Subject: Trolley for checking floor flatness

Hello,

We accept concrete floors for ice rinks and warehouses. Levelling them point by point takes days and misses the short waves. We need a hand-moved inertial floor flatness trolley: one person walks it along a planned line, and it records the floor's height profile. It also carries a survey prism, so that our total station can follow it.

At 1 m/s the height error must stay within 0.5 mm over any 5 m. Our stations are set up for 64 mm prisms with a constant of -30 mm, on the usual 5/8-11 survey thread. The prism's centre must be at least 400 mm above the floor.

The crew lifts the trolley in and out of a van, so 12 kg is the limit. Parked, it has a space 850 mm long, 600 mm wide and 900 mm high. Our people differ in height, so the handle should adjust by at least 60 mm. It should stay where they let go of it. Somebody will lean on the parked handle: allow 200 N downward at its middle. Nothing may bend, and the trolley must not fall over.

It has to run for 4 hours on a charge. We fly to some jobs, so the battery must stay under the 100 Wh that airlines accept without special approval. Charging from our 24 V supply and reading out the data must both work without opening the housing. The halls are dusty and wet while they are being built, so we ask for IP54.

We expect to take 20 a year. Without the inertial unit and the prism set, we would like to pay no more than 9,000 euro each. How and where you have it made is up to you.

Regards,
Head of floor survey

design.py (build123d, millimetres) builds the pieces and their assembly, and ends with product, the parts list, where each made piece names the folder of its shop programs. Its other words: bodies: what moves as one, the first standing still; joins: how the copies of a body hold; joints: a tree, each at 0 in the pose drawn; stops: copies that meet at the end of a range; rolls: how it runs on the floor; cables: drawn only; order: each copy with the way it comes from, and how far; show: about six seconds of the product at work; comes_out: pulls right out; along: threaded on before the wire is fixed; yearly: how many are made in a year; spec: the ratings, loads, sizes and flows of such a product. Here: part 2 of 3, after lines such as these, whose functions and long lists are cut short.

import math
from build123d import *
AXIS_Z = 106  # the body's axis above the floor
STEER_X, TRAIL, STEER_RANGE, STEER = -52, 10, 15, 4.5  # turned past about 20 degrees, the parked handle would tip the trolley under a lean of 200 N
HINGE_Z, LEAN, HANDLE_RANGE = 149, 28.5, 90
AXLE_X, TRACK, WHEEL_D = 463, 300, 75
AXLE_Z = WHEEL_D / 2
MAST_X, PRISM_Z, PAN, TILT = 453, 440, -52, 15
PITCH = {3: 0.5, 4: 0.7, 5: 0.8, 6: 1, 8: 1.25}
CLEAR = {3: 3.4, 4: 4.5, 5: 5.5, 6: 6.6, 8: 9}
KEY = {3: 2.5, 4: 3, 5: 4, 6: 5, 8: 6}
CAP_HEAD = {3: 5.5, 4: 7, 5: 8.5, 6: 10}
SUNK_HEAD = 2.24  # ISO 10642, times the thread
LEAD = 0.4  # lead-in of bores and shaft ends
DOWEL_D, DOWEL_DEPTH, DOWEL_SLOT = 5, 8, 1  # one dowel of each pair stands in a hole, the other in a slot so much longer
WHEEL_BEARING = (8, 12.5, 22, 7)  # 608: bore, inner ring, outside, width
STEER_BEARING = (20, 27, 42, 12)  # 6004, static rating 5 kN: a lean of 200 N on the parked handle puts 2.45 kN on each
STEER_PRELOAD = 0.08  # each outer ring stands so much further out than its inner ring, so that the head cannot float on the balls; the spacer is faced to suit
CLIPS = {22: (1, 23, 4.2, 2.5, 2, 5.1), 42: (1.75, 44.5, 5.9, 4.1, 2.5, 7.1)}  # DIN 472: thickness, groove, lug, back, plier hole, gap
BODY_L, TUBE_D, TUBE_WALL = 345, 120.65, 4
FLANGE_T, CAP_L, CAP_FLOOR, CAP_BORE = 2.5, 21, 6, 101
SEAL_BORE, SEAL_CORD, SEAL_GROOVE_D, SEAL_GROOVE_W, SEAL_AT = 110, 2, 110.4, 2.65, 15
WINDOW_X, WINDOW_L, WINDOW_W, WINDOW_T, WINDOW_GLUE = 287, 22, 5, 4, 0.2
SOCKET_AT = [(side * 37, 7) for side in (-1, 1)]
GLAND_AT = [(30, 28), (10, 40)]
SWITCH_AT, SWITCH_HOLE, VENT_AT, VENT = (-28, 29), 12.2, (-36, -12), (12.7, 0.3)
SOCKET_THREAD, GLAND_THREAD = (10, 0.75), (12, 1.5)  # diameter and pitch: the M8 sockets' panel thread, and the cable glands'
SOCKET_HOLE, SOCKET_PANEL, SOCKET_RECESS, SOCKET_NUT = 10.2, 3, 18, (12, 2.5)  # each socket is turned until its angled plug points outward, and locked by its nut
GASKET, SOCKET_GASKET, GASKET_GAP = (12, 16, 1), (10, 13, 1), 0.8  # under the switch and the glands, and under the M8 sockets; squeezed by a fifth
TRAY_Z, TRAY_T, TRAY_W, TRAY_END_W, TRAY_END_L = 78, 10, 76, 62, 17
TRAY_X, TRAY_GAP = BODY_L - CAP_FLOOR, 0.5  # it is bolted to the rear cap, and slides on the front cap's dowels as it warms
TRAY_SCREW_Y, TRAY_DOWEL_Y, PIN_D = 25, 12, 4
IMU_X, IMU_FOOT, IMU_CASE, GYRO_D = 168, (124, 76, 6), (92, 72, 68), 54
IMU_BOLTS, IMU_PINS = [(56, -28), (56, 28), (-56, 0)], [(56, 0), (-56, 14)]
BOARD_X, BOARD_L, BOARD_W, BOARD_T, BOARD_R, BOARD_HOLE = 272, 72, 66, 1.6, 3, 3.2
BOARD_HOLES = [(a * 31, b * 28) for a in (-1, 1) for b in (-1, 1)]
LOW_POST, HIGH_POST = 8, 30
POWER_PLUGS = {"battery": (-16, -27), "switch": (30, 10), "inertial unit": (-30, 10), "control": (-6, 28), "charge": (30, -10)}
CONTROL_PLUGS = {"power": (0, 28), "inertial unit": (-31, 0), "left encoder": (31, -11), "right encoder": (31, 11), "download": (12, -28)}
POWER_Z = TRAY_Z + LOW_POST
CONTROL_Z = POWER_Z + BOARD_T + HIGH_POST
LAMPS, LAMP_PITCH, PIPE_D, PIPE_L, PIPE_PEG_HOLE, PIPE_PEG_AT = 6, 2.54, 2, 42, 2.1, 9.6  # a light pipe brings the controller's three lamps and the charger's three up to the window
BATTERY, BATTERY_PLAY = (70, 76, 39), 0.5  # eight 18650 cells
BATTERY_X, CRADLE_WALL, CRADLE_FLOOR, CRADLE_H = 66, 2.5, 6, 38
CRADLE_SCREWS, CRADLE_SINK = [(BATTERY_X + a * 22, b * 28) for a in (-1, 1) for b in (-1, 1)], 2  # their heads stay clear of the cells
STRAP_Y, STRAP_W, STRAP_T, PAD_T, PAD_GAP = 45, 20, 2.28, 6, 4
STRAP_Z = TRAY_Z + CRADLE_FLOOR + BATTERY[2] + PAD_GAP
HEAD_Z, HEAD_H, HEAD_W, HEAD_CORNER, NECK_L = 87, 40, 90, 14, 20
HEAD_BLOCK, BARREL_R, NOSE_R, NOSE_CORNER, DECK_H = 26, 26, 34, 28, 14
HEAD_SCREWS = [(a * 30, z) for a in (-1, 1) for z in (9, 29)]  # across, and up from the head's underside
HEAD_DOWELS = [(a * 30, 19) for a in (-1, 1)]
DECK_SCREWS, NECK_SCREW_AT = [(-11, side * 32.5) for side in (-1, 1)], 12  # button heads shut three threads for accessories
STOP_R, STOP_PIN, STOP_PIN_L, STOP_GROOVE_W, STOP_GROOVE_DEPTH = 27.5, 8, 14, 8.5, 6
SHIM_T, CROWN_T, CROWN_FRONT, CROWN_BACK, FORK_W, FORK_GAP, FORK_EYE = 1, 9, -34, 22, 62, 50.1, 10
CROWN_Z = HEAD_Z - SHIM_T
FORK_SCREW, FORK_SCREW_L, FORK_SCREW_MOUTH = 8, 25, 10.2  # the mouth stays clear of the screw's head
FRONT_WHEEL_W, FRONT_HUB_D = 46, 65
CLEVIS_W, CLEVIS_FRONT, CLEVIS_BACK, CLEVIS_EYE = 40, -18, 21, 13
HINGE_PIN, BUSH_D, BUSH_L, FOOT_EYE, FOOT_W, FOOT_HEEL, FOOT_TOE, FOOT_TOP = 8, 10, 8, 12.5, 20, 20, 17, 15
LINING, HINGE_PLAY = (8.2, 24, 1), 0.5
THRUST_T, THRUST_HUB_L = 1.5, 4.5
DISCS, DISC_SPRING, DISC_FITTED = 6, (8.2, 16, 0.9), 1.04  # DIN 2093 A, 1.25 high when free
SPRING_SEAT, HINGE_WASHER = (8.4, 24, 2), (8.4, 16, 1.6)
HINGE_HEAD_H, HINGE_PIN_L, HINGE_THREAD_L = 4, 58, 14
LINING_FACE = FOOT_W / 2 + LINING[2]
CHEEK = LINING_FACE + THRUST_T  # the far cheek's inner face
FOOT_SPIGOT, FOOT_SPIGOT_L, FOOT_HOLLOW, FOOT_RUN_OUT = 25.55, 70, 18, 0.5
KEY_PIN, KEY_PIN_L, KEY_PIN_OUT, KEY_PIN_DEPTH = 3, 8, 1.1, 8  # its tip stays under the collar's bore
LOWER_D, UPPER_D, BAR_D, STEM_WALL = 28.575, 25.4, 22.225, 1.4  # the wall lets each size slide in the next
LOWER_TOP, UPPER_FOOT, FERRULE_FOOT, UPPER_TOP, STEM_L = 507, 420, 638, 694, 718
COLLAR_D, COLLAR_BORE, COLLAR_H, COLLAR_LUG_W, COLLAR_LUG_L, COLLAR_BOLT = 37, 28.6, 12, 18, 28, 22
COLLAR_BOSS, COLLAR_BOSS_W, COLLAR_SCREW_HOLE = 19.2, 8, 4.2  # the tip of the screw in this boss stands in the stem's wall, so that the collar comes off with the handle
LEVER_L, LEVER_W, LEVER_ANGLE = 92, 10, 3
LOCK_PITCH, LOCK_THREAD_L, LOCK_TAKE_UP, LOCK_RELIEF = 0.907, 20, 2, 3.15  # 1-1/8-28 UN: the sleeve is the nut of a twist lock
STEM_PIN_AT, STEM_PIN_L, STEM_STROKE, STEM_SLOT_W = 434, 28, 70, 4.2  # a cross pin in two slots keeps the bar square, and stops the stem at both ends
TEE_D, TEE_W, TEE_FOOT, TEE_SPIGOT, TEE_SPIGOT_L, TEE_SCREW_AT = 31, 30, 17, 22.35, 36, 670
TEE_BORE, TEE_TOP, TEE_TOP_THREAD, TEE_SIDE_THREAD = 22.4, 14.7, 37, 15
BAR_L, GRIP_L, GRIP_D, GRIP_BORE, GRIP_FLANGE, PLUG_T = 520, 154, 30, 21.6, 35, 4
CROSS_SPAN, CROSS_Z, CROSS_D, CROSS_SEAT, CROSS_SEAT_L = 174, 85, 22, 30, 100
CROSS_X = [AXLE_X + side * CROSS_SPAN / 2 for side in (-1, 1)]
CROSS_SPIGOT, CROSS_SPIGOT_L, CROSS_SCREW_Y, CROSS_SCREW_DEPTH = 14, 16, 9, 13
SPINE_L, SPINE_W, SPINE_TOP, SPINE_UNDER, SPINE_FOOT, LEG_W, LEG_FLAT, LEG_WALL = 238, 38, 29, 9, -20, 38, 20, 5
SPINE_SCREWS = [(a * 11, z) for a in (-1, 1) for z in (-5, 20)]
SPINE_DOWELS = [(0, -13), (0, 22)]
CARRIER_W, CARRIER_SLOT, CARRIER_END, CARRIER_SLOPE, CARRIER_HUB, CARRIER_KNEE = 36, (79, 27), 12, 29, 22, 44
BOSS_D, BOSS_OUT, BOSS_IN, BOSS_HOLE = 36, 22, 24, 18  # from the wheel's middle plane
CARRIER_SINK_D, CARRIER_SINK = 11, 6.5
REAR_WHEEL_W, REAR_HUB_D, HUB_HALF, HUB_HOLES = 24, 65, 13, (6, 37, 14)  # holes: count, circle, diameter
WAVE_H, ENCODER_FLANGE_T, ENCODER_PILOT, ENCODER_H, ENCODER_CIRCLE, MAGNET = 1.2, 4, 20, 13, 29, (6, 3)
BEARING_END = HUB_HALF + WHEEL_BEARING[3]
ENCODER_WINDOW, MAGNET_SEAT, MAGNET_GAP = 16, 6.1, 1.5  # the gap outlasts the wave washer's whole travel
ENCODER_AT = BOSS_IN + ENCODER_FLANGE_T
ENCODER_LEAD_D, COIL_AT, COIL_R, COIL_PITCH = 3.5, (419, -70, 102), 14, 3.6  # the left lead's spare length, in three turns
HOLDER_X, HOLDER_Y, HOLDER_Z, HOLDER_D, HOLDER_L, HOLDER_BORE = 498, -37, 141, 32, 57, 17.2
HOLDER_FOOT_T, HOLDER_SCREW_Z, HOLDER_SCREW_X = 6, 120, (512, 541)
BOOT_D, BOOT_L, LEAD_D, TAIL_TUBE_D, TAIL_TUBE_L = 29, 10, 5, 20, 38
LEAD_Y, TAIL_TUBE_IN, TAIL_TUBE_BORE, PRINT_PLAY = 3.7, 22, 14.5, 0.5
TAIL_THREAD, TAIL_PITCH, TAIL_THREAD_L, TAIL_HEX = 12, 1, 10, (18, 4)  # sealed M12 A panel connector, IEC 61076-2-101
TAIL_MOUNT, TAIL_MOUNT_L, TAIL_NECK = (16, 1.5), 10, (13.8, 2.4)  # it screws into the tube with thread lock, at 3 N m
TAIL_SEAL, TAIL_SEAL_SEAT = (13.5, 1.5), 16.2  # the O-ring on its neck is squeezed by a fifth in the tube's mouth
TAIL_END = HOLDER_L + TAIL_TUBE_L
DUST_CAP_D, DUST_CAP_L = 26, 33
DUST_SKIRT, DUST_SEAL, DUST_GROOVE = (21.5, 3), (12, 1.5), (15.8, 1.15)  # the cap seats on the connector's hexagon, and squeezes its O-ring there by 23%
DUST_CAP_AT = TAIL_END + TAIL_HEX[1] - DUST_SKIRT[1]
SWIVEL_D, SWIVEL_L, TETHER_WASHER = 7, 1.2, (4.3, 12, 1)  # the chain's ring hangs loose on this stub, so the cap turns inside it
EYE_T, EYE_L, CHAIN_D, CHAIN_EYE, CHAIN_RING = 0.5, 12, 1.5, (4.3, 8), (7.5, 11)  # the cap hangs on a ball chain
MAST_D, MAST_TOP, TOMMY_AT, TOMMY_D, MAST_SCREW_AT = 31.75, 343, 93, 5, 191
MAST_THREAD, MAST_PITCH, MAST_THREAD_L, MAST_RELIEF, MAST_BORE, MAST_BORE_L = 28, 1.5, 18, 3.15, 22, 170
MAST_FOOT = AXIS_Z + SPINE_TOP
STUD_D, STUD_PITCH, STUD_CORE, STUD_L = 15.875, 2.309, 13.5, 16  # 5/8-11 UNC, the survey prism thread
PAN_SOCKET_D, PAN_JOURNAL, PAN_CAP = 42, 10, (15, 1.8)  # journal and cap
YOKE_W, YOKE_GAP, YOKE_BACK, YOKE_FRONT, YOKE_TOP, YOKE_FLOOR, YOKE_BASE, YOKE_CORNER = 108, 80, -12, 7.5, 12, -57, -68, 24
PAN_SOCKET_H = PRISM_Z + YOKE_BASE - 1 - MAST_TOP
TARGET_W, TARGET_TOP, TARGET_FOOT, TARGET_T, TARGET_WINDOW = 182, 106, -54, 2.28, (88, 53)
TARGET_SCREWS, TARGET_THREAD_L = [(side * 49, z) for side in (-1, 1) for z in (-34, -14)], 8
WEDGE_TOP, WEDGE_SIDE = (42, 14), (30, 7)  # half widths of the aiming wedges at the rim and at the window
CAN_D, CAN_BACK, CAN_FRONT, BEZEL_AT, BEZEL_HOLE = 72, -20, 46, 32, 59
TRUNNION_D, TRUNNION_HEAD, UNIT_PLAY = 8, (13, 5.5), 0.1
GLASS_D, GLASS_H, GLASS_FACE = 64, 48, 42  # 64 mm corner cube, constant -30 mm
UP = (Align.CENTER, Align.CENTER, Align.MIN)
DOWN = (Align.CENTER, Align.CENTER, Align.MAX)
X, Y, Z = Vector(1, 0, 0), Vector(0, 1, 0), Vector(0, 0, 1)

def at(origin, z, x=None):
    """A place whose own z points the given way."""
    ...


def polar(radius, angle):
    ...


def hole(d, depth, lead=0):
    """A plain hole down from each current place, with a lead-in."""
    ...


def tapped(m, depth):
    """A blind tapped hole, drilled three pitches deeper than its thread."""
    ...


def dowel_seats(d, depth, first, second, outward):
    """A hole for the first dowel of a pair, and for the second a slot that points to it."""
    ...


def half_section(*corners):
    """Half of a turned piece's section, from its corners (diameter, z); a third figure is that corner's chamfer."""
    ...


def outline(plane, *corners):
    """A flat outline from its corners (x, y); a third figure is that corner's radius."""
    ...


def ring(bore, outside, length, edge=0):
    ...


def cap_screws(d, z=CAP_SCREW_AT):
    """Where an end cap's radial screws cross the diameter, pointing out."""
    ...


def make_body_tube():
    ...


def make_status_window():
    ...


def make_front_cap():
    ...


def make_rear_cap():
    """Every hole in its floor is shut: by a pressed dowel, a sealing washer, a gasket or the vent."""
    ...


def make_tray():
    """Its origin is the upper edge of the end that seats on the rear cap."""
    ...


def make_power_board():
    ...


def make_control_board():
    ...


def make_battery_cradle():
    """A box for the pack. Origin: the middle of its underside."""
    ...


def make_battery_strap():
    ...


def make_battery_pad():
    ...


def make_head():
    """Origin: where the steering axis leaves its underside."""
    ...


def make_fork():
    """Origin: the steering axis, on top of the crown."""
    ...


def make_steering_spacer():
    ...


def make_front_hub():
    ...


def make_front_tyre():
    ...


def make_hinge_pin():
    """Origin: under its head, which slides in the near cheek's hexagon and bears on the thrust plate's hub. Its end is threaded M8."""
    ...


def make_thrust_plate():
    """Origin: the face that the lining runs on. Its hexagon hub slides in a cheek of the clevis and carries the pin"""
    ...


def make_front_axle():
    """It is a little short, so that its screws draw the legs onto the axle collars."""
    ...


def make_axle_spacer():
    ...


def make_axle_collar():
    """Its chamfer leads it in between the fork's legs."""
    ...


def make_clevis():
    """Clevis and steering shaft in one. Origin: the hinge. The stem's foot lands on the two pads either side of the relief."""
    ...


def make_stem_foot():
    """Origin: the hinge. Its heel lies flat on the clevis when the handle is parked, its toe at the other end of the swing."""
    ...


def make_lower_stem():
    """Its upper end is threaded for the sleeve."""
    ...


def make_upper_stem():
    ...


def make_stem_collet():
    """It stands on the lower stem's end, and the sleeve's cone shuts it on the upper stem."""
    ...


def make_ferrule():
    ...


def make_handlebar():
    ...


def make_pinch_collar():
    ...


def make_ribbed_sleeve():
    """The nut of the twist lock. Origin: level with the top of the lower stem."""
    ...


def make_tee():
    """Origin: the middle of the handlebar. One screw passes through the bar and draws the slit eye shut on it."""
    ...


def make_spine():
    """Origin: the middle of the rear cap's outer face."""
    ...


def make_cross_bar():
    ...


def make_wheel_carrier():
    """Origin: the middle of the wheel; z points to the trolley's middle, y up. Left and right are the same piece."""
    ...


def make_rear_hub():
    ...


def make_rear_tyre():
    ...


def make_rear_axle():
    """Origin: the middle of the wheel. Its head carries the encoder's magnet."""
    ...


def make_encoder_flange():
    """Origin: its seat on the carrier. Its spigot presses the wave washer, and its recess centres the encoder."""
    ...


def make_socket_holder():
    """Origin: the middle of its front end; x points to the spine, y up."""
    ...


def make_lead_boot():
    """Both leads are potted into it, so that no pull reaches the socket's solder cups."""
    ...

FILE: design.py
def make_socket_tube():
    """Origin: its outer end, with the O-ring's seat and the connector's thread."""
    length = TAIL_TUBE_IN + TAIL_TUBE_L
    with BuildPart() as tube:
        revolve(half_section((TAIL_TUBE_BORE, 0), (TAIL_TUBE_D, 0, LEAD), (TAIL_TUBE_D, -length, LEAD), (TAIL_TUBE_BORE, -length)), Axis.Z)
        hole(TAIL_MOUNT[0], TAIL_MOUNT_L + 2 * TAIL_MOUNT[1])
        hole(TAIL_SEAL_SEAT, TAIL_NECK[1], LEAD)
    return tube.part


def make_dust_cap():
    """Its skirt covers the connector's hexagon; the stub on its end carries the chain's ring."""
    top = DUST_CAP_L + SWIVEL_L
    with BuildPart() as cap:
        revolve(half_section((0, 0), (DUST_CAP_D, 0, 1), (DUST_CAP_D, DUST_CAP_L, 2.5), (SWIVEL_D, DUST_CAP_L), (SWIVEL_D, top), (0, top)), Axis.Z)
        with Locations(at((0, 0, 0), -Z)):
            hole(*DUST_SKIRT)
            with Locations((0, 0, -DUST_SKIRT[1])):
                hole(*DUST_GROOVE)
                hole(TAIL_THREAD, TAIL_THREAD_L + 1.5 * TAIL_PITCH)
                hole(TAIL_THREAD - TAIL_PITCH, TAIL_THREAD_L + 4 * TAIL_PITCH)
        with Locations((0, 0, top)):
            tapped(4, 8.5)
    return cap.part


# ---- Mast
def make_mast():
    """Origin: its shoulder on the spine."""
    top, relief, neck = MAST_TOP - MAST_FOOT, MAST_THREAD - 2.4, STUD_D - 3.275
    with BuildPart() as mast:
        revolve(half_section((0, -MAST_THREAD_L), (MAST_THREAD, -MAST_THREAD_L, 1.1), (MAST_THREAD, -MAST_RELIEF), (relief, -MAST_RELIEF), (relief, 0), (MAST_D, 0), (MAST_D, top, 0.5), (neck, top), (neck, top + 5),
                             (STUD_D, top + 5), (STUD_D, top + STUD_L, 1.6), (0, top + STUD_L)), Axis.Z)
        with Locations(at((0, 0, -MAST_THREAD_L), -Z)):
            hole(MAST_BORE, MAST_BORE_L)
        with Locations(at((MAST_D / 2, 0, TOMMY_AT), X)):
            hole(TOMMY_D, MAST_D)
        with Locations(at((-MAST_D / 2, 0, MAST_SCREW_AT), -X)):
            tapped(4, 8)
    return mast.part


# ---- The prism set, bought whole with its constant checked: 64 mm glass, target plate, friction in pan and tilt, a tilt lock and a 5/8-11 socket. Only its outside is drawn
def make_pan_socket():
    seat, floor, (cap, cap_t) = PAN_SOCKET_H + 1, PAN_SOCKET_H + 1 + YOKE_FLOOR - YOKE_BASE, PAN_CAP
    with BuildPart() as socket:
        revolve(half_section((0, 0), (PAN_SOCKET_D - 8, 0), (PAN_SOCKET_D, 8), (PAN_SOCKET_D, PAN_SOCKET_H, 1.5), (cap + 3, PAN_SOCKET_H), (cap + 3, seat), (PAN_JOURNAL, seat), (PAN_JOURNAL, floor),
                             (cap, floor), (cap, floor + cap_t), (0, floor + cap_t)), Axis.Z)
        add(Pos(0, 0, floor + cap_t) * make_button_screw(5, 6))
        with Locations(at((0, 0, 0), -Z)):
            hole(STUD_D, STUD_L + 3.5)
            hole(STUD_CORE, STUD_L + 7.5)
    return socket.part


def make_yoke():
    """Origin: the prism's centre; x is the way that the prism faces."""
    half, gap = YOKE_W / 2, YOKE_GAP / 2
    shape = outline(Plane.YZ.offset(YOKE_BACK), (-half, YOKE_TOP, 4), (-half, YOKE_BASE, YOKE_CORNER), (half, YOKE_BASE, YOKE_CORNER), (half, YOKE_TOP, 4), (gap, YOKE_TOP, 4),
                    (gap, YOKE_FLOOR, YOKE_CORNER - 10), (-gap, YOKE_FLOOR, YOKE_CORNER - 10), (-gap, YOKE_TOP, 4))
    with BuildPart() as yoke:
        extrude(shape, amount=YOKE_FRONT - YOKE_BACK, dir=X)
        with Locations(at((0, half, 0), Y)):
            hole(TRUNNION_D + UNIT_PLAY, YOKE_W)
        with Locations(at((0, 0, YOKE_BASE), -Z)):
            hole(PAN_JOURNAL + UNIT_PLAY, YOKE_FLOOR - YOKE_BASE)
        with Locations(*[at((YOKE_FRONT, y, z), X) for y, z in TARGET_SCREWS]):
            tapped(3, TARGET_THREAD_L)
        add(at((YOKE_BACK, -(half + gap) / 2, 0), -X) * make_tilt_knob())
    return yoke.part


def target_marks():
    """The three aiming wedges, as lines: the station's cross hair is set between them."""
    rim, window = TARGET_W / 2 - 3, TARGET_WINDOW[0] / 2 + 9
    marks = [[(-WEDGE_TOP[0], TARGET_TOP - 3), (-WEDGE_TOP[1], TARGET_WINDOW[1] + 3), (WEDGE_TOP[1], TARGET_WINDOW[1] + 3), (WEDGE_TOP[0], TARGET_TOP - 3)]]
    return marks + [[(side * rim, -WEDGE_SIDE[0]), (side * window, -WEDGE_SIDE[1]), (side * window, WEDGE_SIDE[1]), (side * rim, WEDGE_SIDE[0])] for side in (-1, 1)]


def make_target_plate():
    half, (window, lintel) = TARGET_W / 2, TARGET_WINDOW
    with BuildPart() as plate:
        extrude(outline(Plane.XY, (-half, TARGET_FOOT, 3), (-window / 2, TARGET_FOOT, 3), (-window / 2, lintel, 3), (window / 2, lintel, 3), (window / 2, TARGET_FOOT, 3), (half, TARGET_FOOT, 3),
                        (half, TARGET_TOP, 3), (-half, TARGET_TOP, 3)), amount=TARGET_T, dir=Z)
        with Locations(*[(y, z, TARGET_T) for y, z in TARGET_SCREWS]):
            hole(CLEAR[3], TARGET_T)
        with BuildSketch(Plane.XY.offset(TARGET_T)):
            for mark in target_marks():
                for a, b in zip(mark, mark[1:]):
                    SlotCenterPoint((Vector(a) + Vector(b)) / 2, b, 0.2)
        extrude(amount=-0.3, mode=Mode.SUBTRACT)
    return plate.part


def make_canister():
    """Origin: the tilt axis; z is the way that the prism faces."""
    (head, head_t), back, seam = TRUNNION_HEAD, GLASS_FACE - GLASS_H, 0.4
    with BuildPart() as can:
        revolve(half_section((0, CAN_BACK), (CAN_D, CAN_BACK, 3), (CAN_D, BEZEL_AT - seam), (CAN_D - 2 * seam, BEZEL_AT), (CAN_D, BEZEL_AT + seam), (CAN_D, CAN_FRONT, 1.5), (BEZEL_HOLE, CAN_FRONT, 1.5),
                             (BEZEL_HOLE, GLASS_FACE), (GLASS_D, GLASS_FACE), (GLASS_D, back), (0, back)), Axis.Z)
        for side in (-1, 1):
            with Locations(at((0, side * (CAN_D / 2 - 1), 0), Y * side)):
                Cylinder(TRUNNION_D / 2, (YOKE_W - CAN_D) / 2 + 1, align=UP)
            with Locations(at((0, side * YOKE_W / 2, 0), Y * side)):
                Cylinder(head / 2, head_t, align=UP)
    return can.part


# ---- Other bought parts, modelled to their outside sizes
def screw_of(m, length, head, key, top):
    with BuildPart() as screw:
        revolve(half_section((0, -length), (m, -length, 0.1 * m), *head, (0, top)), Axis.Z)
        with BuildSketch(Plane.XY.offset(top)):
            RegularPolygon(key / 2, 6, major_radius=False)
        extrude(amount=-0.4 * m, mode=Mode.SUBTRACT)
    return screw.part


def make_cap_screw(m, length):  # ISO 4762
    return screw_of(m, length, [(m, 0), (CAP_HEAD[m], 0), (CAP_HEAD[m], m, 0.1 * m)], KEY[m], m)


def make_button_screw(m, length):  # ISO 7380
    return screw_of(m, length, [(m, 0), (1.9 * m, 0), (1.9 * m, 0.08 * m), (1.72 * m, 0.22 * m), (0.85 * m, 0.55 * m)], {3: 2, 4: 2.5, 5: 3}[m], 0.55 * m)


def make_sunk_screw(m, length):  # ISO 10642
    return screw_of(m, length, [(m, (1 - SUNK_HEAD) * m / 2), (SUNK_HEAD * m, 0)], {4: 2.5, 5: 3, 8: 5}[m], 0)


def make_tilt_knob():
    with BuildPart() as knob:
        revolve(half_section((0, 0), (4, 0), (4, 4), (8, 4), (8, 10), (16, 10, 0.4), (16, 13.5, 0.4), (0, 13.5)), Axis.Z)
        with Locations((0, 0, 11.75)), PolarLocations(8, 24):
            Box(0.7, 0.7, 3.5, rotation=(0, 0, 45), mode=Mode.SUBTRACT)
    return knob.part


def hexagon(flats, height, bore=0, z=0):
    with BuildPart() as part:
        with BuildSketch(Plane.XY.offset(z)):
            RegularPolygon(flats / 2, 6, major_radius=False)
            if bore:
                Circle(bore / 2, mode=Mode.SUBTRACT)
        extrude(amount=height)
    return part.part


def make_lock_nut(m):  # ISO 7040
    flats, hexagon_h, height, collar, top = {5: (8, 4.7, 6.2, 7.5, 6.4), 8: (13, 6.8, 9.2, 12.2, 10.4)}[m]
    with BuildPart() as nut:
        add(hexagon(flats, hexagon_h, m))
        revolve(half_section((m, hexagon_h), (collar, hexagon_h), (top, height), (m, height)), Axis.Z)
    return nut.part


def make_disc_spring():  # as fitted
    bore, outside, thickness = DISC_SPRING
    with BuildPart() as disc:
        revolve(half_section((outside, 0), (outside, thickness), (bore, DISC_FITTED), (bore, DISC_FITTED - thickness)), Axis.Z)
    return disc.part


def make_dowel(d, length):  # ISO 2338
    with BuildPart() as pin:
        Cylinder(d / 2, length, align=UP)
        chamfer(pin.edges().filter_by(GeomType.CIRCLE), d / 10)
    return pin.part


def make_standoff(length):
    with BuildPart() as post:
        revolve(half_section((0, -6), (3, -6, 0.3), (3, -0.75), (2.35, -0.75), (2.35, 0), (6.5, 0, 0.44), (6.5, length, 0.44), (0, length)), Axis.Z)
        add(Rot(0, 0, 30) * hexagon(5.5, length + 6, z=-6), mode=Mode.INTERSECT)
        with Locations((0, 0, length)):
            hole(3, 6)
    return post.part


def make_insert():  # heat-set, M3 x 5
    with BuildPart() as insert:
        Cylinder(2, 5, align=DOWN)
        hole(3, 5)
    return insert.part


def make_inner_ring(sizes, corner):
    with BuildPart() as part:
        add(ring(sizes[0], sizes[1], sizes[3]))
        chamfer(part.edges().filter_by(GeomType.CIRCLE).group_by(SortBy.RADIUS)[0], corner)
        chamfer(part.edges().filter_by(GeomType.CIRCLE).group_by(SortBy.RADIUS)[-1], 0.3)
    return part.part


def make_outer_ring(sizes):
    # A sealed (2RS) bearing: its balls and its two seals, which lie below the faces, are drawn as part of this ring
    _, inner, outside, width = sizes
    lip = outside - 0.3 * (outside - inner)
    with BuildPart() as part:
        revolve(half_section((inner + 0.1, 0.4), (lip, 0.4), (lip, 0), (outside, 0, 0.3), (outside, width, 0.3), (lip, width), (lip, width - 0.4), (inner + 0.1, width - 0.4)), Axis.Z)
    return part.part


def make_circlip(bore):
    thickness, groove, lug, back, eye, gap = CLIPS[bore]
    with BuildPart() as clip:
        with BuildSketch():
            Circle(groove / 2)
            with Locations((0, -0.2 * back)):
                Circle(groove / 2 - 0.8 * back, mode=Mode.SUBTRACT)
            with Locations(*[(side * (gap / 2 + eye), 0.6 * lug - groove / 2 + 0.5) for side in (-1, 1)]):
                Circle(eye * 0.9)
                Circle(eye / 2, mode=Mode.SUBTRACT)
            Circle(groove / 2, mode=Mode.INTERSECT)
            Rectangle(gap, groove, align=(Align.CENTER, Align.MAX), mode=Mode.SUBTRACT)
        extrude(amount=thickness)
    return clip.part


def make_wave_washer(bore, outside, thickness, height):
    rise, turns = (height - thickness) / 2, [math.radians(10 * k) for k in range(36)]
    rims = [Edge.make_spline([(d / 2 * math.cos(a), d / 2 * math.sin(a), rise + rise * math.cos(3 * a)) for a in turns], periodic=True) for d in (bore, outside)]
    with BuildPart() as washer:
        extrude(Face.make_surface_from_curves(*rims), amount=thickness, dir=Z)
    return washer.part


def make_light_pipe():
    """A row of rods on a foot that covers the lamps and is pegged and bonded to the board."""
    with BuildPart() as pipe:
        with BuildSketch():
            RectangleRounded(2 * PIPE_PEG_AT + 4, 5, 1)
        extrude(amount=4)
        with GridLocations(LAMP_PITCH, 0, LAMPS, 1):
            Cylinder(PIPE_D / 2, PIPE_L, align=UP)
        Box(LAMPS * LAMP_PITCH, 3.2, 1.6, align=UP, mode=Mode.SUBTRACT)
        with Locations((-PIPE_PEG_AT, 0), (PIPE_PEG_AT, 0)):
            Cylinder((PIPE_PEG_HOLE - 0.1) / 2, BOARD_T + 1, align=DOWN)
    return pipe.part


def make_chain_eye(bore, outside):
    with BuildPart() as eye:
        with BuildSketch():
            Circle(outside / 2)
            Rectangle(EYE_L, 3, align=(Align.MIN, Align.CENTER))
            Circle(bore / 2, mode=Mode.SUBTRACT)
        extrude(amount=EYE_T)
        with Locations(at((EYE_L, 0, CHAIN_D), X)):
            Cylinder(CHAIN_D - 0.2, 5, align=DOWN)
    return eye.part


def make_o_ring(bore, cord):
    with BuildPart() as seal:
        Torus((bore + cord) / 2, cord / 2)
    return seal.part


def make_inertial_unit():
    """A machined case with a gyro coil under a round cover on three faces, three bolt holes, a locating bore and slot, and a plug."""
    (length, width, height), foot = IMU_CASE, IMU_FOOT[2]
    with BuildPart() as unit:
        with BuildSketch():
            RectangleRounded(*IMU_FOOT[:2], 6)
        extrude(amount=foot)
        Box(length, width, height, align=UP)
        chamfer(unit.edges().filter_by(Axis.X).group_by(Axis.Z)[-1], 5)
        with Locations((0, 0, height), at((0, width / 2, 35), Y), at((-length / 2, 0, 35), -X)):
            Cylinder(GYRO_D / 2, 3, align=UP)
            with Locations((0, 0, 3)), PolarLocations(GYRO_D / 2 - 4, 6):
                hole(3.5, 1)
        with BuildSketch(Plane((length / 2, 0, 54), x_dir=Y, z_dir=X)):
            RectangleRounded(30, 10, 3)
        extrude(amount=7)
        with Locations(*[(x, y, foot) for x, y in IMU_BOLTS]):
            hole(CLEAR[5], foot)
        add(dowel_seats(PIN_D, foot - 1, *[(x, y, 0) for x, y in IMU_PINS], -Z), mode=Mode.SUBTRACT)
    return unit.part


def make_battery():
    with BuildPart() as pack:
        Box(*BATTERY, align=UP)
        fillet(pack.edges().filter_by(Axis.X), 9)
    return pack.part


def make_encoder():
    """A sealed sensing head with a pilot, three screw holes and a cable outlet."""
    with BuildPart() as head:
        revolve(half_section((0, 0), (15, 0), (15, -1.5), (ENCODER_PILOT - 0.02, -1.5, 0.3), (ENCODER_PILOT - 0.02, 0), (BOSS_D, 0), (BOSS_D, ENCODER_H, 1), (0, ENCODER_H)), Axis.Z)
        with Locations(at((0, BOSS_D / 2 - 1, ENCODER_H / 2), Y)):
            Cylinder(4, 7, align=UP)
        with Locations((0, 0, ENCODER_H)), PolarLocations(ENCODER_CIRCLE / 2, 3, 30):
            hole(CLEAR[3], ENCODER_H)
    return head.part


def make_magnet():
    with BuildPart() as magnet:
        Cylinder(MAGNET[0] / 2, MAGNET[1], align=UP)
    return magnet.part


def make_encoder_socket():  # M8 A, IEC 61076-2-104
    with BuildPart() as socket:
        revolve(half_section((0, -15), (5, -15), (5, -12), (10, -12), (10, 0), (13, 0), (13, 3, 0.4), (8, 3), (8, -4), (5.4, -4), (5.4, 2.5), (0, 2.5)), Axis.Z)
    return socket.part


def make_encoder_plug():  # M8 A, angled
    with BuildPart() as plug:
        revolve(half_section((5.6, 0), (8, 0, 0.4), (8, 6.5), (10, 6.5), (10, 11), (12.5, 11), (12.5, 25.25, 3), (0, 25.25), (0, 7), (5.6, 7)), Axis.Z)
        with Locations(at((0, 0, 19), X)):
            Cylinder(5.5, 24, align=UP)
            with Locations((0, 0, 24)):
                hole(5, 12)
    return plug.part


def make_gland():  # M12 x 1.5
    with BuildPart() as gland:
        revolve(half_section((0, -6), (12, -6, 0.5), (12, 0), (11.6, 0), (11.6, 15), (13.5, 15), (9.5, 19), (0, 19)), Axis.Z)
        add([hexagon(14, 4.6), hexagon(14, 8, z=7)])
        with Locations((0, 0, 19)):
            hole(LEAD_D + 0.2, 25)
    return gland.part


def make_switch():
    with BuildPart() as switch:
        revolve(half_section((0, -18), (10.5, -18), (10.5, -12), (12, -12), (12, GASKET_GAP), (16, GASKET_GAP), (16, 2.5, 0.5), (9, 2.5), (9, 2.8), (0, 2.8)), Axis.Z)
        with Locations((-2.5, 0, -18), (2.5, 0, -18)):
            Box(0.5, 2.8, 5, align=DOWN)
    return switch.part


def make_vent():
    with BuildPart() as vent:
        Cylinder(VENT[0] / 2, VENT[1], align=UP)
    return vent.part


def make_tail_socket():  # M12 A, 8 pins, potted; origin: the seat of its hexagon
    (flats, high), (neck, neck_l), mount = TAIL_HEX, TAIL_NECK, TAIL_MOUNT[0]
    top = high + TAIL_THREAD_L
    with BuildPart() as socket:
        revolve(half_section((0, -TAIL_MOUNT_L), (mount, -TAIL_MOUNT_L, 0.9), (mount, -neck_l), (neck, -neck_l), (neck, high), (TAIL_THREAD, high), (TAIL_THREAD, top, 0.4), (10, top), (10, high), (0, high)), Axis.Z)
        add(hexagon(flats, high))
        with Locations((0, 0, -TAIL_MOUNT_L - 4)):
            Cylinder(0.4, TAIL_MOUNT_L + top + 1, align=UP)
            with PolarLocations(2.75, 7, 90):
                Cylinder(0.4, TAIL_MOUNT_L + top + 1, align=UP)
    return socket.part


def make_cable_tie():
    """Drawn shut round three turns of lead, which lie side by side along x."""
    with BuildPart() as tie:
        with BuildSketch():
            SlotCenterToCenter(2 * COIL_PITCH, ENCODER_LEAD_D + 2)
            with Locations((COIL_PITCH + ENCODER_LEAD_D, 0)):
                Rectangle(3.4, 4.4)
            SlotCenterToCenter(2 * COIL_PITCH, ENCODER_LEAD_D, mode=Mode.SUBTRACT)
        extrude(amount=1.25, both=True)
    return tie.part


def make_cam_lever():
    # A quick release: M5 stud down z, thrust washer, cam, and the lever along x. It swings open as sold, and is drawn shut, in one piece
    with BuildPart() as lever:
        revolve(half_section((0, -26), (5, -26, 0.5), (5, 0), (11.5, 0), (11.5, 4), (0, 4)), Axis.Z)
        with BuildSketch(Plane.XZ):
            with Locations((0, 10)):
                Circle(6.5)
            Polygon((0, 10), (22, 10.5), (60, 9), (LEVER_L, 10), (LEVER_L, 13), (60, 12.5), (22, 15.5), (0, 16.5), align=None)
        extrude(amount=LEVER_W / 2, both=True)
        fillet(lever.edges().filter_by(Axis.Z).group_by(Axis.X)[-1], 4)
    return lever.part


def make_grip():
    with BuildPart() as grip:
        revolve(half_section((GRIP_BORE, 0), (GRIP_FLANGE, 0, 1), (GRIP_FLANGE, 4, 1), (GRIP_D - 1.5, 5), (GRIP_D, 40), (GRIP_D, GRIP_L - 40), (GRIP_D - 1, GRIP_L), (GRIP_BORE, GRIP_L)), Axis.Z)
    return grip.part


def make_bar_plug():
    bore = 20  # its ribs, which the tube squeezes
    with BuildPart() as plug:
        revolve(half_section((0, 0), (bore - 4, 0), (bore - 4, -16), (bore, -16, 0.8), (bore, 0), (GRIP_D + 1, 0), (GRIP_D + 1, PLUG_T, 1.5), (GRIP_D - 5, PLUG_T), (GRIP_D - 7, PLUG_T - 1), (0, PLUG_T - 1)), Axis.Z)
    return plug.part


def make_prism():
    """A corner cube, ground round; origin: the middle of its face."""
    with BuildPart() as glass:
        Cylinder(GLASS_D / 2, GLASS_H, align=DOWN)
        for turn in (0, 120, 240):
            split(bisect_by=Plane((0, 0, -GLASS_H), z_dir=(*polar(math.sqrt(2), turn), 1)))
    return glass.part


# ---- Where the links stand
FRONT_CAP = at((0, 0, AXIS_Z), X, Y)
REAR_CAP = at((BODY_L, 0, AXIS_Z), -X, -Y)
HEAD = Pos(STEER_X, 0, HEAD_Z)
STEERING = Pos(STEER_X, 0, 0) * Rot(0, 0, STEER)
FRONT_WHEEL = STEERING * at((TRAIL, 0, AXLE_Z), Y, X)
HINGE = STEERING * at((0, 0, HINGE_Z), Y, X)
STEM = STEERING * Pos(0, 0, HINGE_Z) * Rot(0, LEAN, 0)
BAR = STEM * at((0, 0, STEM_L), Y, X)
WHEELS = [at((AXLE_X, side * TRACK / 2, AXLE_Z), Y * -side, X * side) for side in (-1, 1)]
HOLDER = at((HOLDER_X, HOLDER_Y, HOLDER_Z), X, Y)
YOKE = Pos(MAST_X, 0, PRISM_Z) * Rot(0, 0, PAN)
PRISM = YOKE * Rot(0, 90 + TILT, 0)
FLIP = Rot(180, 0, 0)
SIDES = (Location(), FLIP)  # the two ends of a pin or bar
DUST_CAP = HOLDER * Pos(0, 0, DUST_CAP_AT)
CHAIN_EYES = [DUST_CAP * at((0, 0, DUST_CAP_L + (SWIVEL_L - EYE_T) / 2), Z, -Y), at((HOLDER_SCREW_X[1], -SPINE_W / 2 - HOLDER_FOOT_T, HOLDER_SCREW_Z), -Y, X)]


def z_at(z):
    return Pos(0, 0, z)


def outside_cap(spot):
    """A place on the rear cap's outer face, pointing out."""
    return at((BODY_L, -spot[0], AXIS_Z + spot[1]), X, Y if spot[0] < 0 else -Y)


if __name__ == "__main__":
    wheel_inner, wheel_outer = make_inner_ring(WHEEL_BEARING, 0.3), make_outer_ring(WHEEL_BEARING)
    steer_inner, steer_outer = make_inner_ring(STEER_BEARING, 0.6), make_outer_ring(STEER_BEARING)
    wheel_bearings = [FRONT_WHEEL * s * z_at(FRONT_WHEEL_W / 2 - WHEEL_BEARING[3]) for s in SIDES] + [w * s * z_at(HUB_HALF) for w in WHEELS for s in SIDES]
    steer_bearings = [HEAD, HEAD * z_at(HEAD_H - STEER_BEARING[3])]
    fork_ends, axle_ends = [FRONT_WHEEL * s * z_at(FORK_W / 2) for s in SIDES], [w * FLIP * z_at(BEARING_END) for w in WHEELS]
    stack = HINGE * z_at(CLEVIS_W / 2 + SPRING_SEAT[2])  # where the springs begin
    discs = [stack * z_at((2 * k + 1) * DISC_FITTED) * s * z_at(-DISC_FITTED) for k in range(DISCS // 2) for s in SIDES]
    tray_mid = TRAY_Z - TRAY_T / 2
    tray_screws = [at((BODY_L, side * TRAY_SCREW_Y, tray_mid), X) for side in (-1, 1)]
    head_screws, spine_screws = [at((CAP_FLOOR, y, HEAD_Z + z), X) for y, z in HEAD_SCREWS], [at((TRAY_X, y, AXIS_Z + z), -X) for y, z in SPINE_SCREWS]
    small_seal, large_seal, gasket, socket_gasket = ring(5.1, 10, 1), ring(6.1, 11, 1), ring(*GASKET), ring(*SOCKET_GASKET)
    clamp = STEM * Pos(COLLAR_BOLT, 0, FOOT_TOP + COLLAR_H / 2)
    cross_bars = [at((x, 0, CROSS_Z), -Y, X) for x in CROSS_X]
    dowel, pin, tube_screw, seal = make_dowel(DOWEL_D, 16), make_dowel(PIN_D, 14), make_sunk_screw(4, 10), make_o_ring(SEAL_BORE, SEAL_CORD)
    m6x20, m6x25, m6x40, m5x16, m3x25 = make_cap_screw(6, 20), make_cap_screw(6, 25), make_cap_screw(6, 40), make_cap_screw(5, 16), make_cap_screw(3, 25)
    m3x6, m4x16, m5x10, sunk_m4x12, sunk_m5x16 = make_button_screw(3, 6), make_button_screw(4, 16), make_button_screw(5, 10), make_sunk_screw(4, 12), make_sunk_screw(5, 16)
    low_post, high_post, insert, washer, wide_washer = make_standoff(LOW_POST), make_standoff(HIGH_POST), make_insert(), ring(5.3, 10, 1), ring(5.3, 15, 1)
    steer_clip, wheel_clip, axle_collar = make_circlip(STEER_BEARING[2]), make_circlip(WHEEL_BEARING[2]), make_axle_collar()
    hinge_bush, grip, bar_plug, gland = ring(HINGE_PIN + 0.04, BUSH_D, BUSH_L, 0.3), make_grip(), make_bar_plug(), make_gland()
    cross_bar, carrier, rear_hub, rear_tyre, rear_axle = make_cross_bar(), make_wheel_carrier(), make_rear_hub(), make_rear_tyre(), make_rear_axle()

    flange, encoder, magnet, wave = make_encoder_flange(), make_encoder(), make_magnet(), make_wave_washer(17.8, 21.6, 0.3, WAVE_H)
    socket, plug, socket_nut = make_encoder_socket(), make_encoder_plug(), hexagon(*SOCKET_NUT, SOCKET_THREAD[0])
    lining, disc, thrust_plate, tray_dowel, m4x6 = ring(*LINING), make_disc_spring(), make_thrust_plate(), make_dowel(PIN_D, 12), make_button_screw(4, 6)
    assembly = Compound(children=[
        FRONT_CAP * z_at(FLANGE_T) * make_body_tube(),  # Body tube-1
        Pos(WINDOW_X, 0, AXIS_Z + TUBE_D / 2 - WINDOW_T) * make_status_window(),  # Status window-1
        FRONT_CAP * make_front_cap(),  # Front cap-1
        REAR_CAP * make_rear_cap(),  # Rear cap-1
        *[cap * z_at(SEAL_AT + SEAL_GROOVE_W / 2) * seal for cap in (FRONT_CAP, REAR_CAP)],  # Body O-ring
        *[cap * place * tube_screw for cap in (FRONT_CAP, REAR_CAP) for place in cap_screws(TUBE_D)],  # Tube screw, thread lock
        *[outside_cap(spot) * z_at(GASKET_GAP) * socket for spot in SOCKET_AT],  # Encoder socket
        *[outside_cap(spot) * socket_gasket for spot in SOCKET_AT],  # Socket gasket
        *[outside_cap(spot) * z_at(-SOCKET_PANEL - SOCKET_NUT[1]) * socket_nut for spot in SOCKET_AT],  # Encoder socket nut
        *[outside_cap(spot) * z_at(GASKET_GAP - 3.5) * plug for spot in SOCKET_AT],  # Encoder plug
        *[outside_cap(spot) * z_at(GASKET_GAP) * gland for spot in GLAND_AT],  # Cable gland
        *[outside_cap(spot) * gasket for spot in GLAND_AT],  # Gland gasket
        outside_cap(SWITCH_AT) * make_switch(),  # Main switch-1
        outside_cap(SWITCH_AT) * gasket,  # Switch gasket-1
        outside_cap(SWITCH_AT) * z_at(-CAP_FLOOR - 3) * hexagon(14, 3, 12),  # Switch nut-1
        REAR_CAP * Pos(*VENT_AT, CAP_FLOOR) * make_vent(),  # Vent membrane-1
        Pos(TRAY_X, 0, TRAY_Z) * make_tray(),  # Instrument tray-1
        *[place * small_seal for place in tray_screws],  # Tray screw seal
        *[place * z_at(1) * m5x16 for place in tray_screws],  # Tray screw
        *[cap * Pos(side * TRAY_DOWEL_Y, tray_mid - AXIS_Z, 0.5) * tray_dowel for cap in (REAR_CAP, FRONT_CAP) for side in (-1, 1)],  # Tray dowel
        Pos(IMU_X, 0, TRAY_Z) * make_inertial_unit(),  # Inertial unit-1
        *[Pos(IMU_X + x, y, TRAY_Z - TRAY_T) * pin for x, y in IMU_PINS],  # Inertial unit dowel
        *[Pos(IMU_X + x, y, TRAY_Z + IMU_FOOT[2]) * m5x16 for x, y in IMU_BOLTS],  # Inertial unit screw
        *[Pos(BOARD_X + x, y, TRAY_Z) * low_post for x, y in BOARD_HOLES],  # Short standoff
        Pos(BOARD_X, 0, POWER_Z) * make_power_board(),  # Power board-1
        *[Pos(BOARD_X + x, y, POWER_Z + BOARD_T) * high_post for x, y in BOARD_HOLES],  # Long standoff
        Pos(BOARD_X, 0, CONTROL_Z) * make_control_board(),  # Control board-1
        Pos(WINDOW_X, 0, CONTROL_Z + BOARD_T) * make_light_pipe(),  # Light pipe-1
        *[Pos(BOARD_X + x, y, CONTROL_Z + BOARD_T) * m3x6 for x, y in BOARD_HOLES],  # Board screw, thread lock
        Pos(BATTERY_X, 0, TRAY_Z) * make_battery_cradle(),  # Battery cradle-1
        *[Pos(x, y, TRAY_Z + CRADLE_FLOOR - CRADLE_SINK) * sunk_m4x12 for x, y in CRADLE_SCREWS],  # Cradle screw, thread lock
        *[Pos(BATTERY_X, side * STRAP_Y, STRAP_Z) * insert for side in (-1, 1)],  # Cradle insert
        Pos(BATTERY_X, 0, TRAY_Z + CRADLE_FLOOR) * make_battery(),  # Battery-1
        Pos(BATTERY_X, 0, STRAP_Z - PAD_T) * make_battery_pad(),  # Battery pad-1
        Pos(BATTERY_X, 0, STRAP_Z) * make_battery_strap(),  # Battery strap-1
        *[Pos(BATTERY_X, side * STRAP_Y, STRAP_Z + STRAP_T) * m3x6 for side in (-1, 1)],  # Strap screw, thread lock
        HEAD * make_head(),  # Head-1
        *[place * m4x6 for place in (*[HEAD * Pos(x, y, DECK_H) for x, y in DECK_SCREWS], Pos(-NECK_SCREW_AT, 0, HEAD_Z + HEAD_H))],  # Blanking screw
        *[place * large_seal for place in head_screws + spine_screws],  # Cap screw seal
        *[place * z_at(1) * m6x40 for place in head_screws],  # Head screw
        *[at((-NECK_L - DOWEL_DEPTH, y, HEAD_Z + z), X) * dowel for y, z in HEAD_DOWELS],  # Head dowel
        *[HEAD * z_at(HEAD_H / 2) * s * z_at(STEER_BEARING[3] - HEAD_H / 2 - STEER_PRELOAD) * steer_clip for s in SIDES],  # Steering circlip
        *[place * z_at(side * STEER_PRELOAD) * steer_outer for place, side in zip(steer_bearings, (-1, 1))],  # Steering bearing outer ring
        *[place * steer_inner for place in steer_bearings],  # Steering bearing inner ring
        HEAD * z_at(STEER_BEARING[3]) * make_steering_spacer(),  # Steering spacer-1
        HEAD * z_at(-SHIM_T) * ring(20.05, 28, SHIM_T),  # Steering shim-1
        STEERING * z_at(CROWN_Z) * make_fork(),  # Fork-1
        STEERING * Pos(-STOP_R, 0, CROWN_Z + STOP_GROOVE_DEPTH - STOP_PIN_L) * make_dowel(STOP_PIN, STOP_PIN_L),  # Steering stop pin-1
        STEERING * z_at(HINGE_Z) * make_clevis(),  # Clevis-1
        STEERING * z_at(CROWN_Z - CROWN_T) * FLIP * make_sunk_screw(FORK_SCREW, FORK_SCREW_L),  # Fork screw, thread lock-1
        FRONT_WHEEL * make_front_hub(),  # Front hub-1
        FRONT_WHEEL * make_front_tyre(),  # Front tyre-1
        FRONT_WHEEL * make_front_axle(),  # Front axle-1
        FRONT_WHEEL * z_at(WHEEL_BEARING[3] - FRONT_WHEEL_W / 2) * make_axle_spacer(),  # Axle spacer-1
        *[FRONT_WHEEL * s * z_at(FRONT_WHEEL_W / 2) * axle_collar for s in SIDES],  # Axle collar
        *[FRONT_WHEEL * s * z_at(WHEEL_BEARING[3] - FRONT_WHEEL_W / 2) * wheel_clip for s in SIDES],  # Wheel circlip
        *[place * wheel_outer for place in wheel_bearings],  # Wheel bearing outer ring
        *[place * wheel_inner for place in wheel_bearings],  # Wheel bearing inner ring
        *[place * wide_washer for place in fork_ends],  # Fork washer
        *[place * washer for place in axle_ends],  # Axle washer
        *[place * z_at(1) * m5x10 for place in fork_ends + axle_ends],  # Axle screw, thread lock
        HINGE * z_at(-CHEEK - THRUST_HUB_L) * make_hinge_pin(),  # Hinge pin-1
        *[HINGE * s * z_at(FOOT_W / 2 - 0.5 - BUSH_L) * hinge_bush for s in SIDES],  # Hinge bush
        *[HINGE * s * z_at(FOOT_W / 2) * lining for s in SIDES],  # Friction washer
        *[HINGE * s * z_at(LINING_FACE) * thrust_plate for s in SIDES],  # Thrust plate
        stack * FLIP * ring(*SPRING_SEAT),  # Spring seat washer-1
        *[place * disc for place in discs],  # Disc spring
        stack * z_at(DISCS * DISC_FITTED) * ring(*HINGE_WASHER),  # Hinge washer-1
        stack * z_at(DISCS * DISC_FITTED + HINGE_WASHER[2]) * make_lock_nut(HINGE_PIN),  # Hinge nut-1
        STEM * make_stem_foot(),  # Stem foot-1
        STEM * at((0, FOOT_SPIGOT / 2 + KEY_PIN_OUT - KEY_PIN_L, FOOT_TOP + COLLAR_H / 2), Y) * make_dowel(KEY_PIN, KEY_PIN_L),  # Key pin-1
        STEM * z_at(FOOT_TOP) * make_lower_stem(),  # Lower stem-1
        STEM * z_at(FOOT_TOP) * make_pinch_collar(),  # Pinch collar-1
        STEM * at((-COLLAR_BOSS, 0, FOOT_TOP + COLLAR_H / 2), -X) * m4x6,  # Collar screw, thread lock-1
        clamp * Rot(0, LEVER_ANGLE, 0) * at((0, -COLLAR_LUG_W / 2, 0), -Y, Z) * make_cam_lever(),  # Cam lever-1
        clamp * at((0, COLLAR_LUG_W / 2, 0), Y, Z) * make_lock_nut(5),  # Clamp nut-1
        STEM * z_at(LOWER_TOP) * make_ribbed_sleeve(),  # Ribbed sleeve-1
        STEM * z_at(UPPER_FOOT) * make_upper_stem(),  # Upper stem-1
        STEM * z_at(LOWER_TOP) * make_stem_collet(),  # Stem collet-1
        STEM * at((0, -STEM_PIN_L / 2, STEM_PIN_AT), Y) * make_dowel(PIN_D, STEM_PIN_L),  # Stem pin-1
        STEM * z_at(FERRULE_FOOT) * make_ferrule(),  # Ferrule-1
        STEM * z_at(STEM_L) * make_tee(),  # Tee-1
        STEM * at((0, LOWER_D / 2, TEE_SCREW_AT), Y) * make_button_screw(5, 16),  # Tee screw, thread lock-1
        BAR * Rot(0, 0, 180) * z_at(-BAR_L / 2) * make_handlebar(),  # Handlebar-1
        STEM * z_at(STEM_L + TEE_TOP) * make_button_screw(5, 35),  # Handlebar screw, thread lock-1
        *[BAR * s * z_at(BAR_L / 2 - GRIP_L) * grip for s in SIDES],  # Grip
        *[BAR * s * z_at(BAR_L / 2) * bar_plug for s in SIDES],  # Bar end plug
        Pos(BODY_L, 0, AXIS_Z) * make_spine(),  # Spine-1
        *[place * z_at(1) * m6x20 for place in spine_screws],  # Spine screw
        *[at((TRAY_X, y, AXIS_Z + z), X) * dowel for y, z in SPINE_DOWELS],  # Spine dowel
        *[place * cross_bar for place in cross_bars],  # Cross bar
        *[at((x, side * CROSS_SCREW_Y, CROSS_Z - CROSS_SEAT / 2 - LEG_WALL), -Z) * sunk_m5x16 for x in CROSS_X for side in (-1, 1)],  # Cross bar screw, thread lock
        *[w * carrier for w in WHEELS],  # Wheel carrier
        *[w * at((side * CROSS_SPAN / 2, CROSS_Z - AXLE_Z, CARRIER_SINK - CARRIER_W / 2), -Z) * m6x25 for w in WHEELS for side in (-1, 1)],  # Carrier screw
        *[w * rear_hub for w in WHEELS],  # Rear hub
        *[w * rear_tyre for w in WHEELS],  # Rear tyre
        *[w * rear_axle for w in WHEELS],  # Rear axle
        *[w * z_at(ENCODER_AT - MAGNET_GAP - MAGNET[1]) * magnet for w in WHEELS],  # Encoder magnet
        *[w * z_at(BEARING_END) * wave for w in WHEELS],  # Bearing wave washer
        *[w * z_at(BOSS_IN) * flange for w in WHEELS],  # Encoder flange
        *[w * z_at(ENCODER_AT) * encoder for w in WHEELS],  # Odometer encoder
        *[w * Pos(*polar(ENCODER_CIRCLE / 2, a), ENCODER_AT + ENCODER_H) * m3x25 for w in WHEELS for a in (30, 150, 270)],  # Encoder screw
        at(Vector(COIL_AT) + Y * COIL_R - Z * 1.5 * COIL_PITCH, X, Z) * make_cable_tie(),  # Cable tie-1
        HOLDER * make_socket_holder(),  # Socket holder-1
        *[at((x, -SPINE_W / 2 - HOLDER_FOOT_T - under, HOLDER_SCREW_Z), -Y) * m4x16 for x, under in zip(HOLDER_SCREW_X, (0, EYE_T))],  # Holder screw, thread lock
        HOLDER * make_lead_boot(),  # Lead boot-1
        HOLDER * z_at(TAIL_END) * make_socket_tube(),  # Socket tube-1
        HOLDER * z_at(TAIL_END) * make_tail_socket(),  # Charge and data socket-1
        HOLDER * z_at(TAIL_END - TAIL_NECK[1] / 2) * make_o_ring(*TAIL_SEAL),  # Socket O-ring-1
        DUST_CAP * make_dust_cap(),  # Dust cap-1
        DUST_CAP * z_at(DUST_SKIRT[1] + DUST_GROOVE[1] / 2) * make_o_ring(*DUST_SEAL),  # Dust cap O-ring-1
        CHAIN_EYES[0] * make_chain_eye(*CHAIN_RING),  # Chain ring-1
        CHAIN_EYES[1] * make_chain_eye(*CHAIN_EYE),  # Chain eye-1
        DUST_CAP * z_at(DUST_CAP_L + SWIVEL_L) * ring(*TETHER_WASHER),  # Tether washer-1
        DUST_CAP * z_at(DUST_CAP_L + SWIVEL_L + TETHER_WASHER[2]) * make_cap_screw(4, 8),  # Tether screw-1
        Pos(MAST_X, 0, MAST_FOOT) * make_mast(),  # Mast-1
        at((MAST_X - MAST_D / 2, 0, MAST_FOOT + MAST_SCREW_AT), -X) * m4x6,  # Mast screw-1
        Pos(MAST_X, 0, MAST_TOP) * make_pan_socket(),  # Pan socket-1
        YOKE * make_yoke(),  # Yoke-1
        YOKE * at((YOKE_FRONT, 0, 0), X, Y) * make_target_plate(),  # Target plate-1
        *[YOKE * at((YOKE_FRONT + TARGET_T, y, z), X) * m3x6 for y, z in TARGET_SCREWS],  # Target screw, thread lock
        PRISM * make_canister(),  # Prism canister-1
        PRISM * z_at(GLASS_FACE) * make_prism(),  # Prism-1
    ])


# ---- What the shop needs to know of the product
def made(name, material, finish, **more):
    return {name: {"folder": name.lower().replace(" ", "_"), "material": material, "finish": finish, **more}}


def bought(name, what, finish=None, **more):
    return {name: {"bought": what, **({"finish": finish} if finish else {}), **more}}


def thread(male, d, pitch, start, end, x=0, y=0):
    return {"male": male, "d": d, "pitch": pitch, "from": [x, y, start], "to": [x, y, end]}


def copies(name, *numbers):
    return [f"{name}-{k}" for k in numbers or (1,)]


def every(name, count):
    return copies(name, *range(1, count + 1))


def way(place):
    return Plane(place).z_dir


def put(names, direction=None, travel=40, **more):
    return {"put": [names] if isinstance(names, str) else names, **({"from": list(direction), "travel": travel} if direction else {}), **more}


def hinge(name, on, moves, place, **more):
    return {"name": name, "type": "hinge", "on": on, "moves": moves, "at": list(place.position), "axis": list(way(place)), **more}


def lead(d, finish, first, last, *points):
    """A cable on the frame through the points, which leaves and arrives the given ways."""
    spots = [Vector(p) for p in points]
    ways = [first, *[((c - b).normalized() + (b - a).normalized()).normalized() for a, b, c in zip(spots, spots[1:], spots[2:])], last]
    return {"d": d, "finish": finish, "through": [["frame", list(p), list(w)] for p, w in zip(spots, ways)]}


def power_plug(name):
    return BOARD_X + POWER_PLUGS[name][0], POWER_PLUGS[name][1], POWER_Z + BOARD_T


def control_plug(name):
    return BOARD_X + CONTROL_PLUGS[name][0], CONTROL_PLUGS[name][1], CONTROL_Z + BOARD_T


def through_cap(spot, *lengths):
    return [(outside_cap(spot) * z_at(length)).position for length in lengths]


def encoder_lead(k, *points):
    start, end = outside_cap(SOCKET_AT[1 - k]) * Pos(22, 0, GASKET_GAP + 15.5), WHEELS[k] * Pos(0, BOSS_D / 2 + 6, ENCODER_AT + ENCODER_H / 2)
    return lead(ENCODER_LEAD_D, "black rubber", Y * (2 * k - 1), -Z, start.position, *points, end.position)


def tail_lead(side):
    return [(HOLDER * Pos(0, side * y, z)).position for y, z in ((LEAD_Y, -BOOT_L - 2), (LEAD_Y, 10), (2.75, TAIL_END - TAIL_MOUNT_L - 4))]


def carrier_steps(k):
    """One carrier, built aside with its wheel and encoder: k = 1 left, 2 right."""
    inward, outer, inner = way(WHEELS[k - 1]), 2 * k + 2, 2 * k + 1
    bearing = lambda n: copies("Wheel bearing outer ring", n) + copies("Wheel bearing inner ring", n)
    return [{"group": f"odometer wheel {k}", "steps": [put(f"Rear hub-{k}"), put(f"Rear tyre-{k}", in_place="poured")]},
            {"group": f"axle {k}", "steps": [put(f"Rear axle-{k}"), put(f"Encoder magnet-{k}", inward, 10)]},
            {"group": f"carrier {k}", "steps": [
                put(f"Wheel carrier-{k}"), put(bearing(outer), inward, 50), put(f"@odometer wheel {k}", Z, 100), put(bearing(inner), inward, 20), put(f"@axle {k}", inward, 55),
                put(f"Axle washer-{k}", -inward, 10), put(f"Axle screw, thread lock-{k + 2}", -inward, 20), put(f"Bearing wave washer-{k}", inward, 15), put(f"Encoder flange-{k}", inward, 15),
                put(f"Odometer encoder-{k}", inward, 10), put(copies("Encoder screw", 3 * k - 2, 3 * k - 1, 3 * k), inward, 30)]},
            put(f"@carrier {k}", -inward, 40), put(copies("Carrier screw", 2 * k - 1, 2 * k), -inward, 35)]


def tube_screws(cap, first):
    return [put(f"Tube screw, thread lock-{first + k}", way(cap * place), 15) for k, place in enumerate(cap_screws(TUBE_D))]


def tether():
    """The ball chain, with slack for the cap to come right off."""
    cap, holder = [eye * at((EYE_L, 0, CHAIN_D), X) for eye in CHAIN_EYES]
    chain = lead(CHAIN_D, "stainless steel", way(cap), -way(holder), cap.position, (624, -35, 106), (603, -31, 94), (578, -28, 105), holder.position)
    chain["through"][0][0] = "chain ring"
    return chain


ALU, STAINLESS, ACETAL = "aluminium 6061-T6", "stainless steel 303", "acetal (POM)"
STRONG_ALU, STEEL = "aluminium 7075-T6", "alloy steel 42CrMo4"  # stem, hinge and steering take 70 N m when the operator leans on the parked handle; the steel is used as sold, about 30 HRC
BRIGHT, BLACK, GREY, DARK = "aluminium", *[f"{tone} anodised" for tone in ("#151515", "#77736e", "#2f2b2a")]
ACROSS, ALONG, STEM_FRONT, FACING = way(HINGE), way(STEM), way(STEM * at((0, 0, 0), -X)), way(YOKE * at((0, 0, 0), X))
PRISM_SET = "survey prism set 64 mm, constant -30 mm, sealed, in a tilting holder with friction brakes and lock, 5/8-11 socket"
BATTERY_LEAD = [(BATTERY_X + BATTERY[0] / 2, -22, 119), (113, -30, 120), (128, -42, 118), (170, -43, 115), (215, -43, 112), (240, -39, 110)]
COIL = [Vector(COIL_AT) + Vector(*polar(COIL_R, 60 * k - 90), -COIL_PITCH * k / 6) for k in range(19)]

product = {
    "name": "Hand-moved inertial floor flatness trolley",
    "yearly": 20,
    "pieces": {
        **made("Body tube", ALU, "#f2f3ee paint"), **made("Status window", "acrylic", "#202020 plastic"), **made("Front cap", ALU, DARK), **made("Rear cap", ALU, DARK),
        **made("Instrument tray", ALU, BRIGHT), **made("Power board", "FR4", "#1c6b3a plastic"), **made("Control board", "FR4", "#1c6b3a plastic"),
        **made("Battery cradle", "PA12", "#d8d8d2 plastic"), **made("Battery strap", "aluminium 5052-H32", BRIGHT), **made("Battery pad", "foam", "black foam"),
        **made("Head", ALU, BRIGHT), **made("Fork", STRONG_ALU, BRIGHT), **made("Clevis", STRONG_ALU, BRIGHT), **made("Steering spacer", STRONG_ALU, BRIGHT),
        **made("Front hub", ALU, "#f4f4f0 paint"), **made("Front tyre", "TPU", "#2a2a2a plastic"), **made("Front axle", STAINLESS, "stainless steel"),
        **made("Axle spacer", STAINLESS, "stainless steel"), **made("Axle collar", STAINLESS, "stainless steel"), **made("Thrust plate", STAINLESS, "stainless steel"),
        **made("Hinge pin", STEEL, "blackened steel", threads=[thread(True, HINGE_PIN, PITCH[HINGE_PIN], HINGE_PIN_L, HINGE_PIN_L - HINGE_THREAD_L)]),
        **made("Stem foot", ALU, BRIGHT), **made("Pinch collar", ALU, BRIGHT), **made("Upper stem", ALU, "#ececf0 anodised"), **made("Ferrule", ALU, BLACK),
        **made("Lower stem", STRONG_ALU, BLACK, threads=[thread(True, LOWER_D, LOCK_PITCH, LOWER_TOP - FOOT_TOP, LOWER_TOP - FOOT_TOP - LOCK_THREAD_L - LOCK_TAKE_UP)]),
        **made("Ribbed sleeve", ACETAL, "black plastic", threads=[thread(False, LOWER_D, LOCK_PITCH, LOCK_TAKE_UP - LOCK_THREAD_L, LOCK_TAKE_UP)]),
        **made("Stem collet", "brass C360", "brass"), **made("Tee", ALU, BRIGHT), **made("Handlebar", ALU, "#3c393c anodised"),
        **made("Spine", ALU, DARK, threads=[thread(False, MAST_THREAD, MAST_PITCH, SPINE_TOP, SPINE_UNDER, MAST_X - BODY_L)]),
        **made("Cross bar", ALU, GREY), **made("Wheel carrier", ALU, GREY), **made("Rear hub", ALU, DARK), **made("Rear tyre", "TPU", "#a39a76 plastic"),
        **made("Rear axle", STAINLESS, "stainless steel"), **made("Encoder flange", ALU, GREY),
        **made("Socket holder", "PA12", "#a89c72 plastic"), **made("Lead boot", "PA12", "black plastic"),
        **made("Socket tube", ALU, BRIGHT, threads=[thread(False, *TAIL_MOUNT, -TAIL_NECK[1], -TAIL_MOUNT_L - 2 * TAIL_MOUNT[1])]),
        **made("Dust cap", ACETAL, "black plastic", threads=[thread(False, TAIL_THREAD, TAIL_PITCH, DUST_SKIRT[1] + DUST_GROOVE[1], DUST_SKIRT[1] + TAIL_THREAD_L + 1.5 * TAIL_PITCH)]),
        **made("Mast", ALU, GREY, threads=[thread(True, MAST_THREAD, MAST_PITCH, -MAST_THREAD_L, -MAST_RELIEF), thread(True, STUD_D, STUD_PITCH, MAST_TOP - MAST_FOOT + 5, MAST_TOP - MAST_FOOT + STUD_L)]),
        **bought("Yoke", PRISM_SET, BLACK, material="aluminium", grams=150,
                 threads=[{"male": False, "d": 3, "pitch": PITCH[3], "from": [YOKE_FRONT, y, z], "to": [YOKE_FRONT - TARGET_THREAD_L, y, z]} for y, z in TARGET_SCREWS]),
        **bought("Pan socket", PRISM_SET, BLACK, material="aluminium", grams=90, threads=[thread(False, STUD_D, STUD_PITCH, 0, STUD_L + 3.5)]),
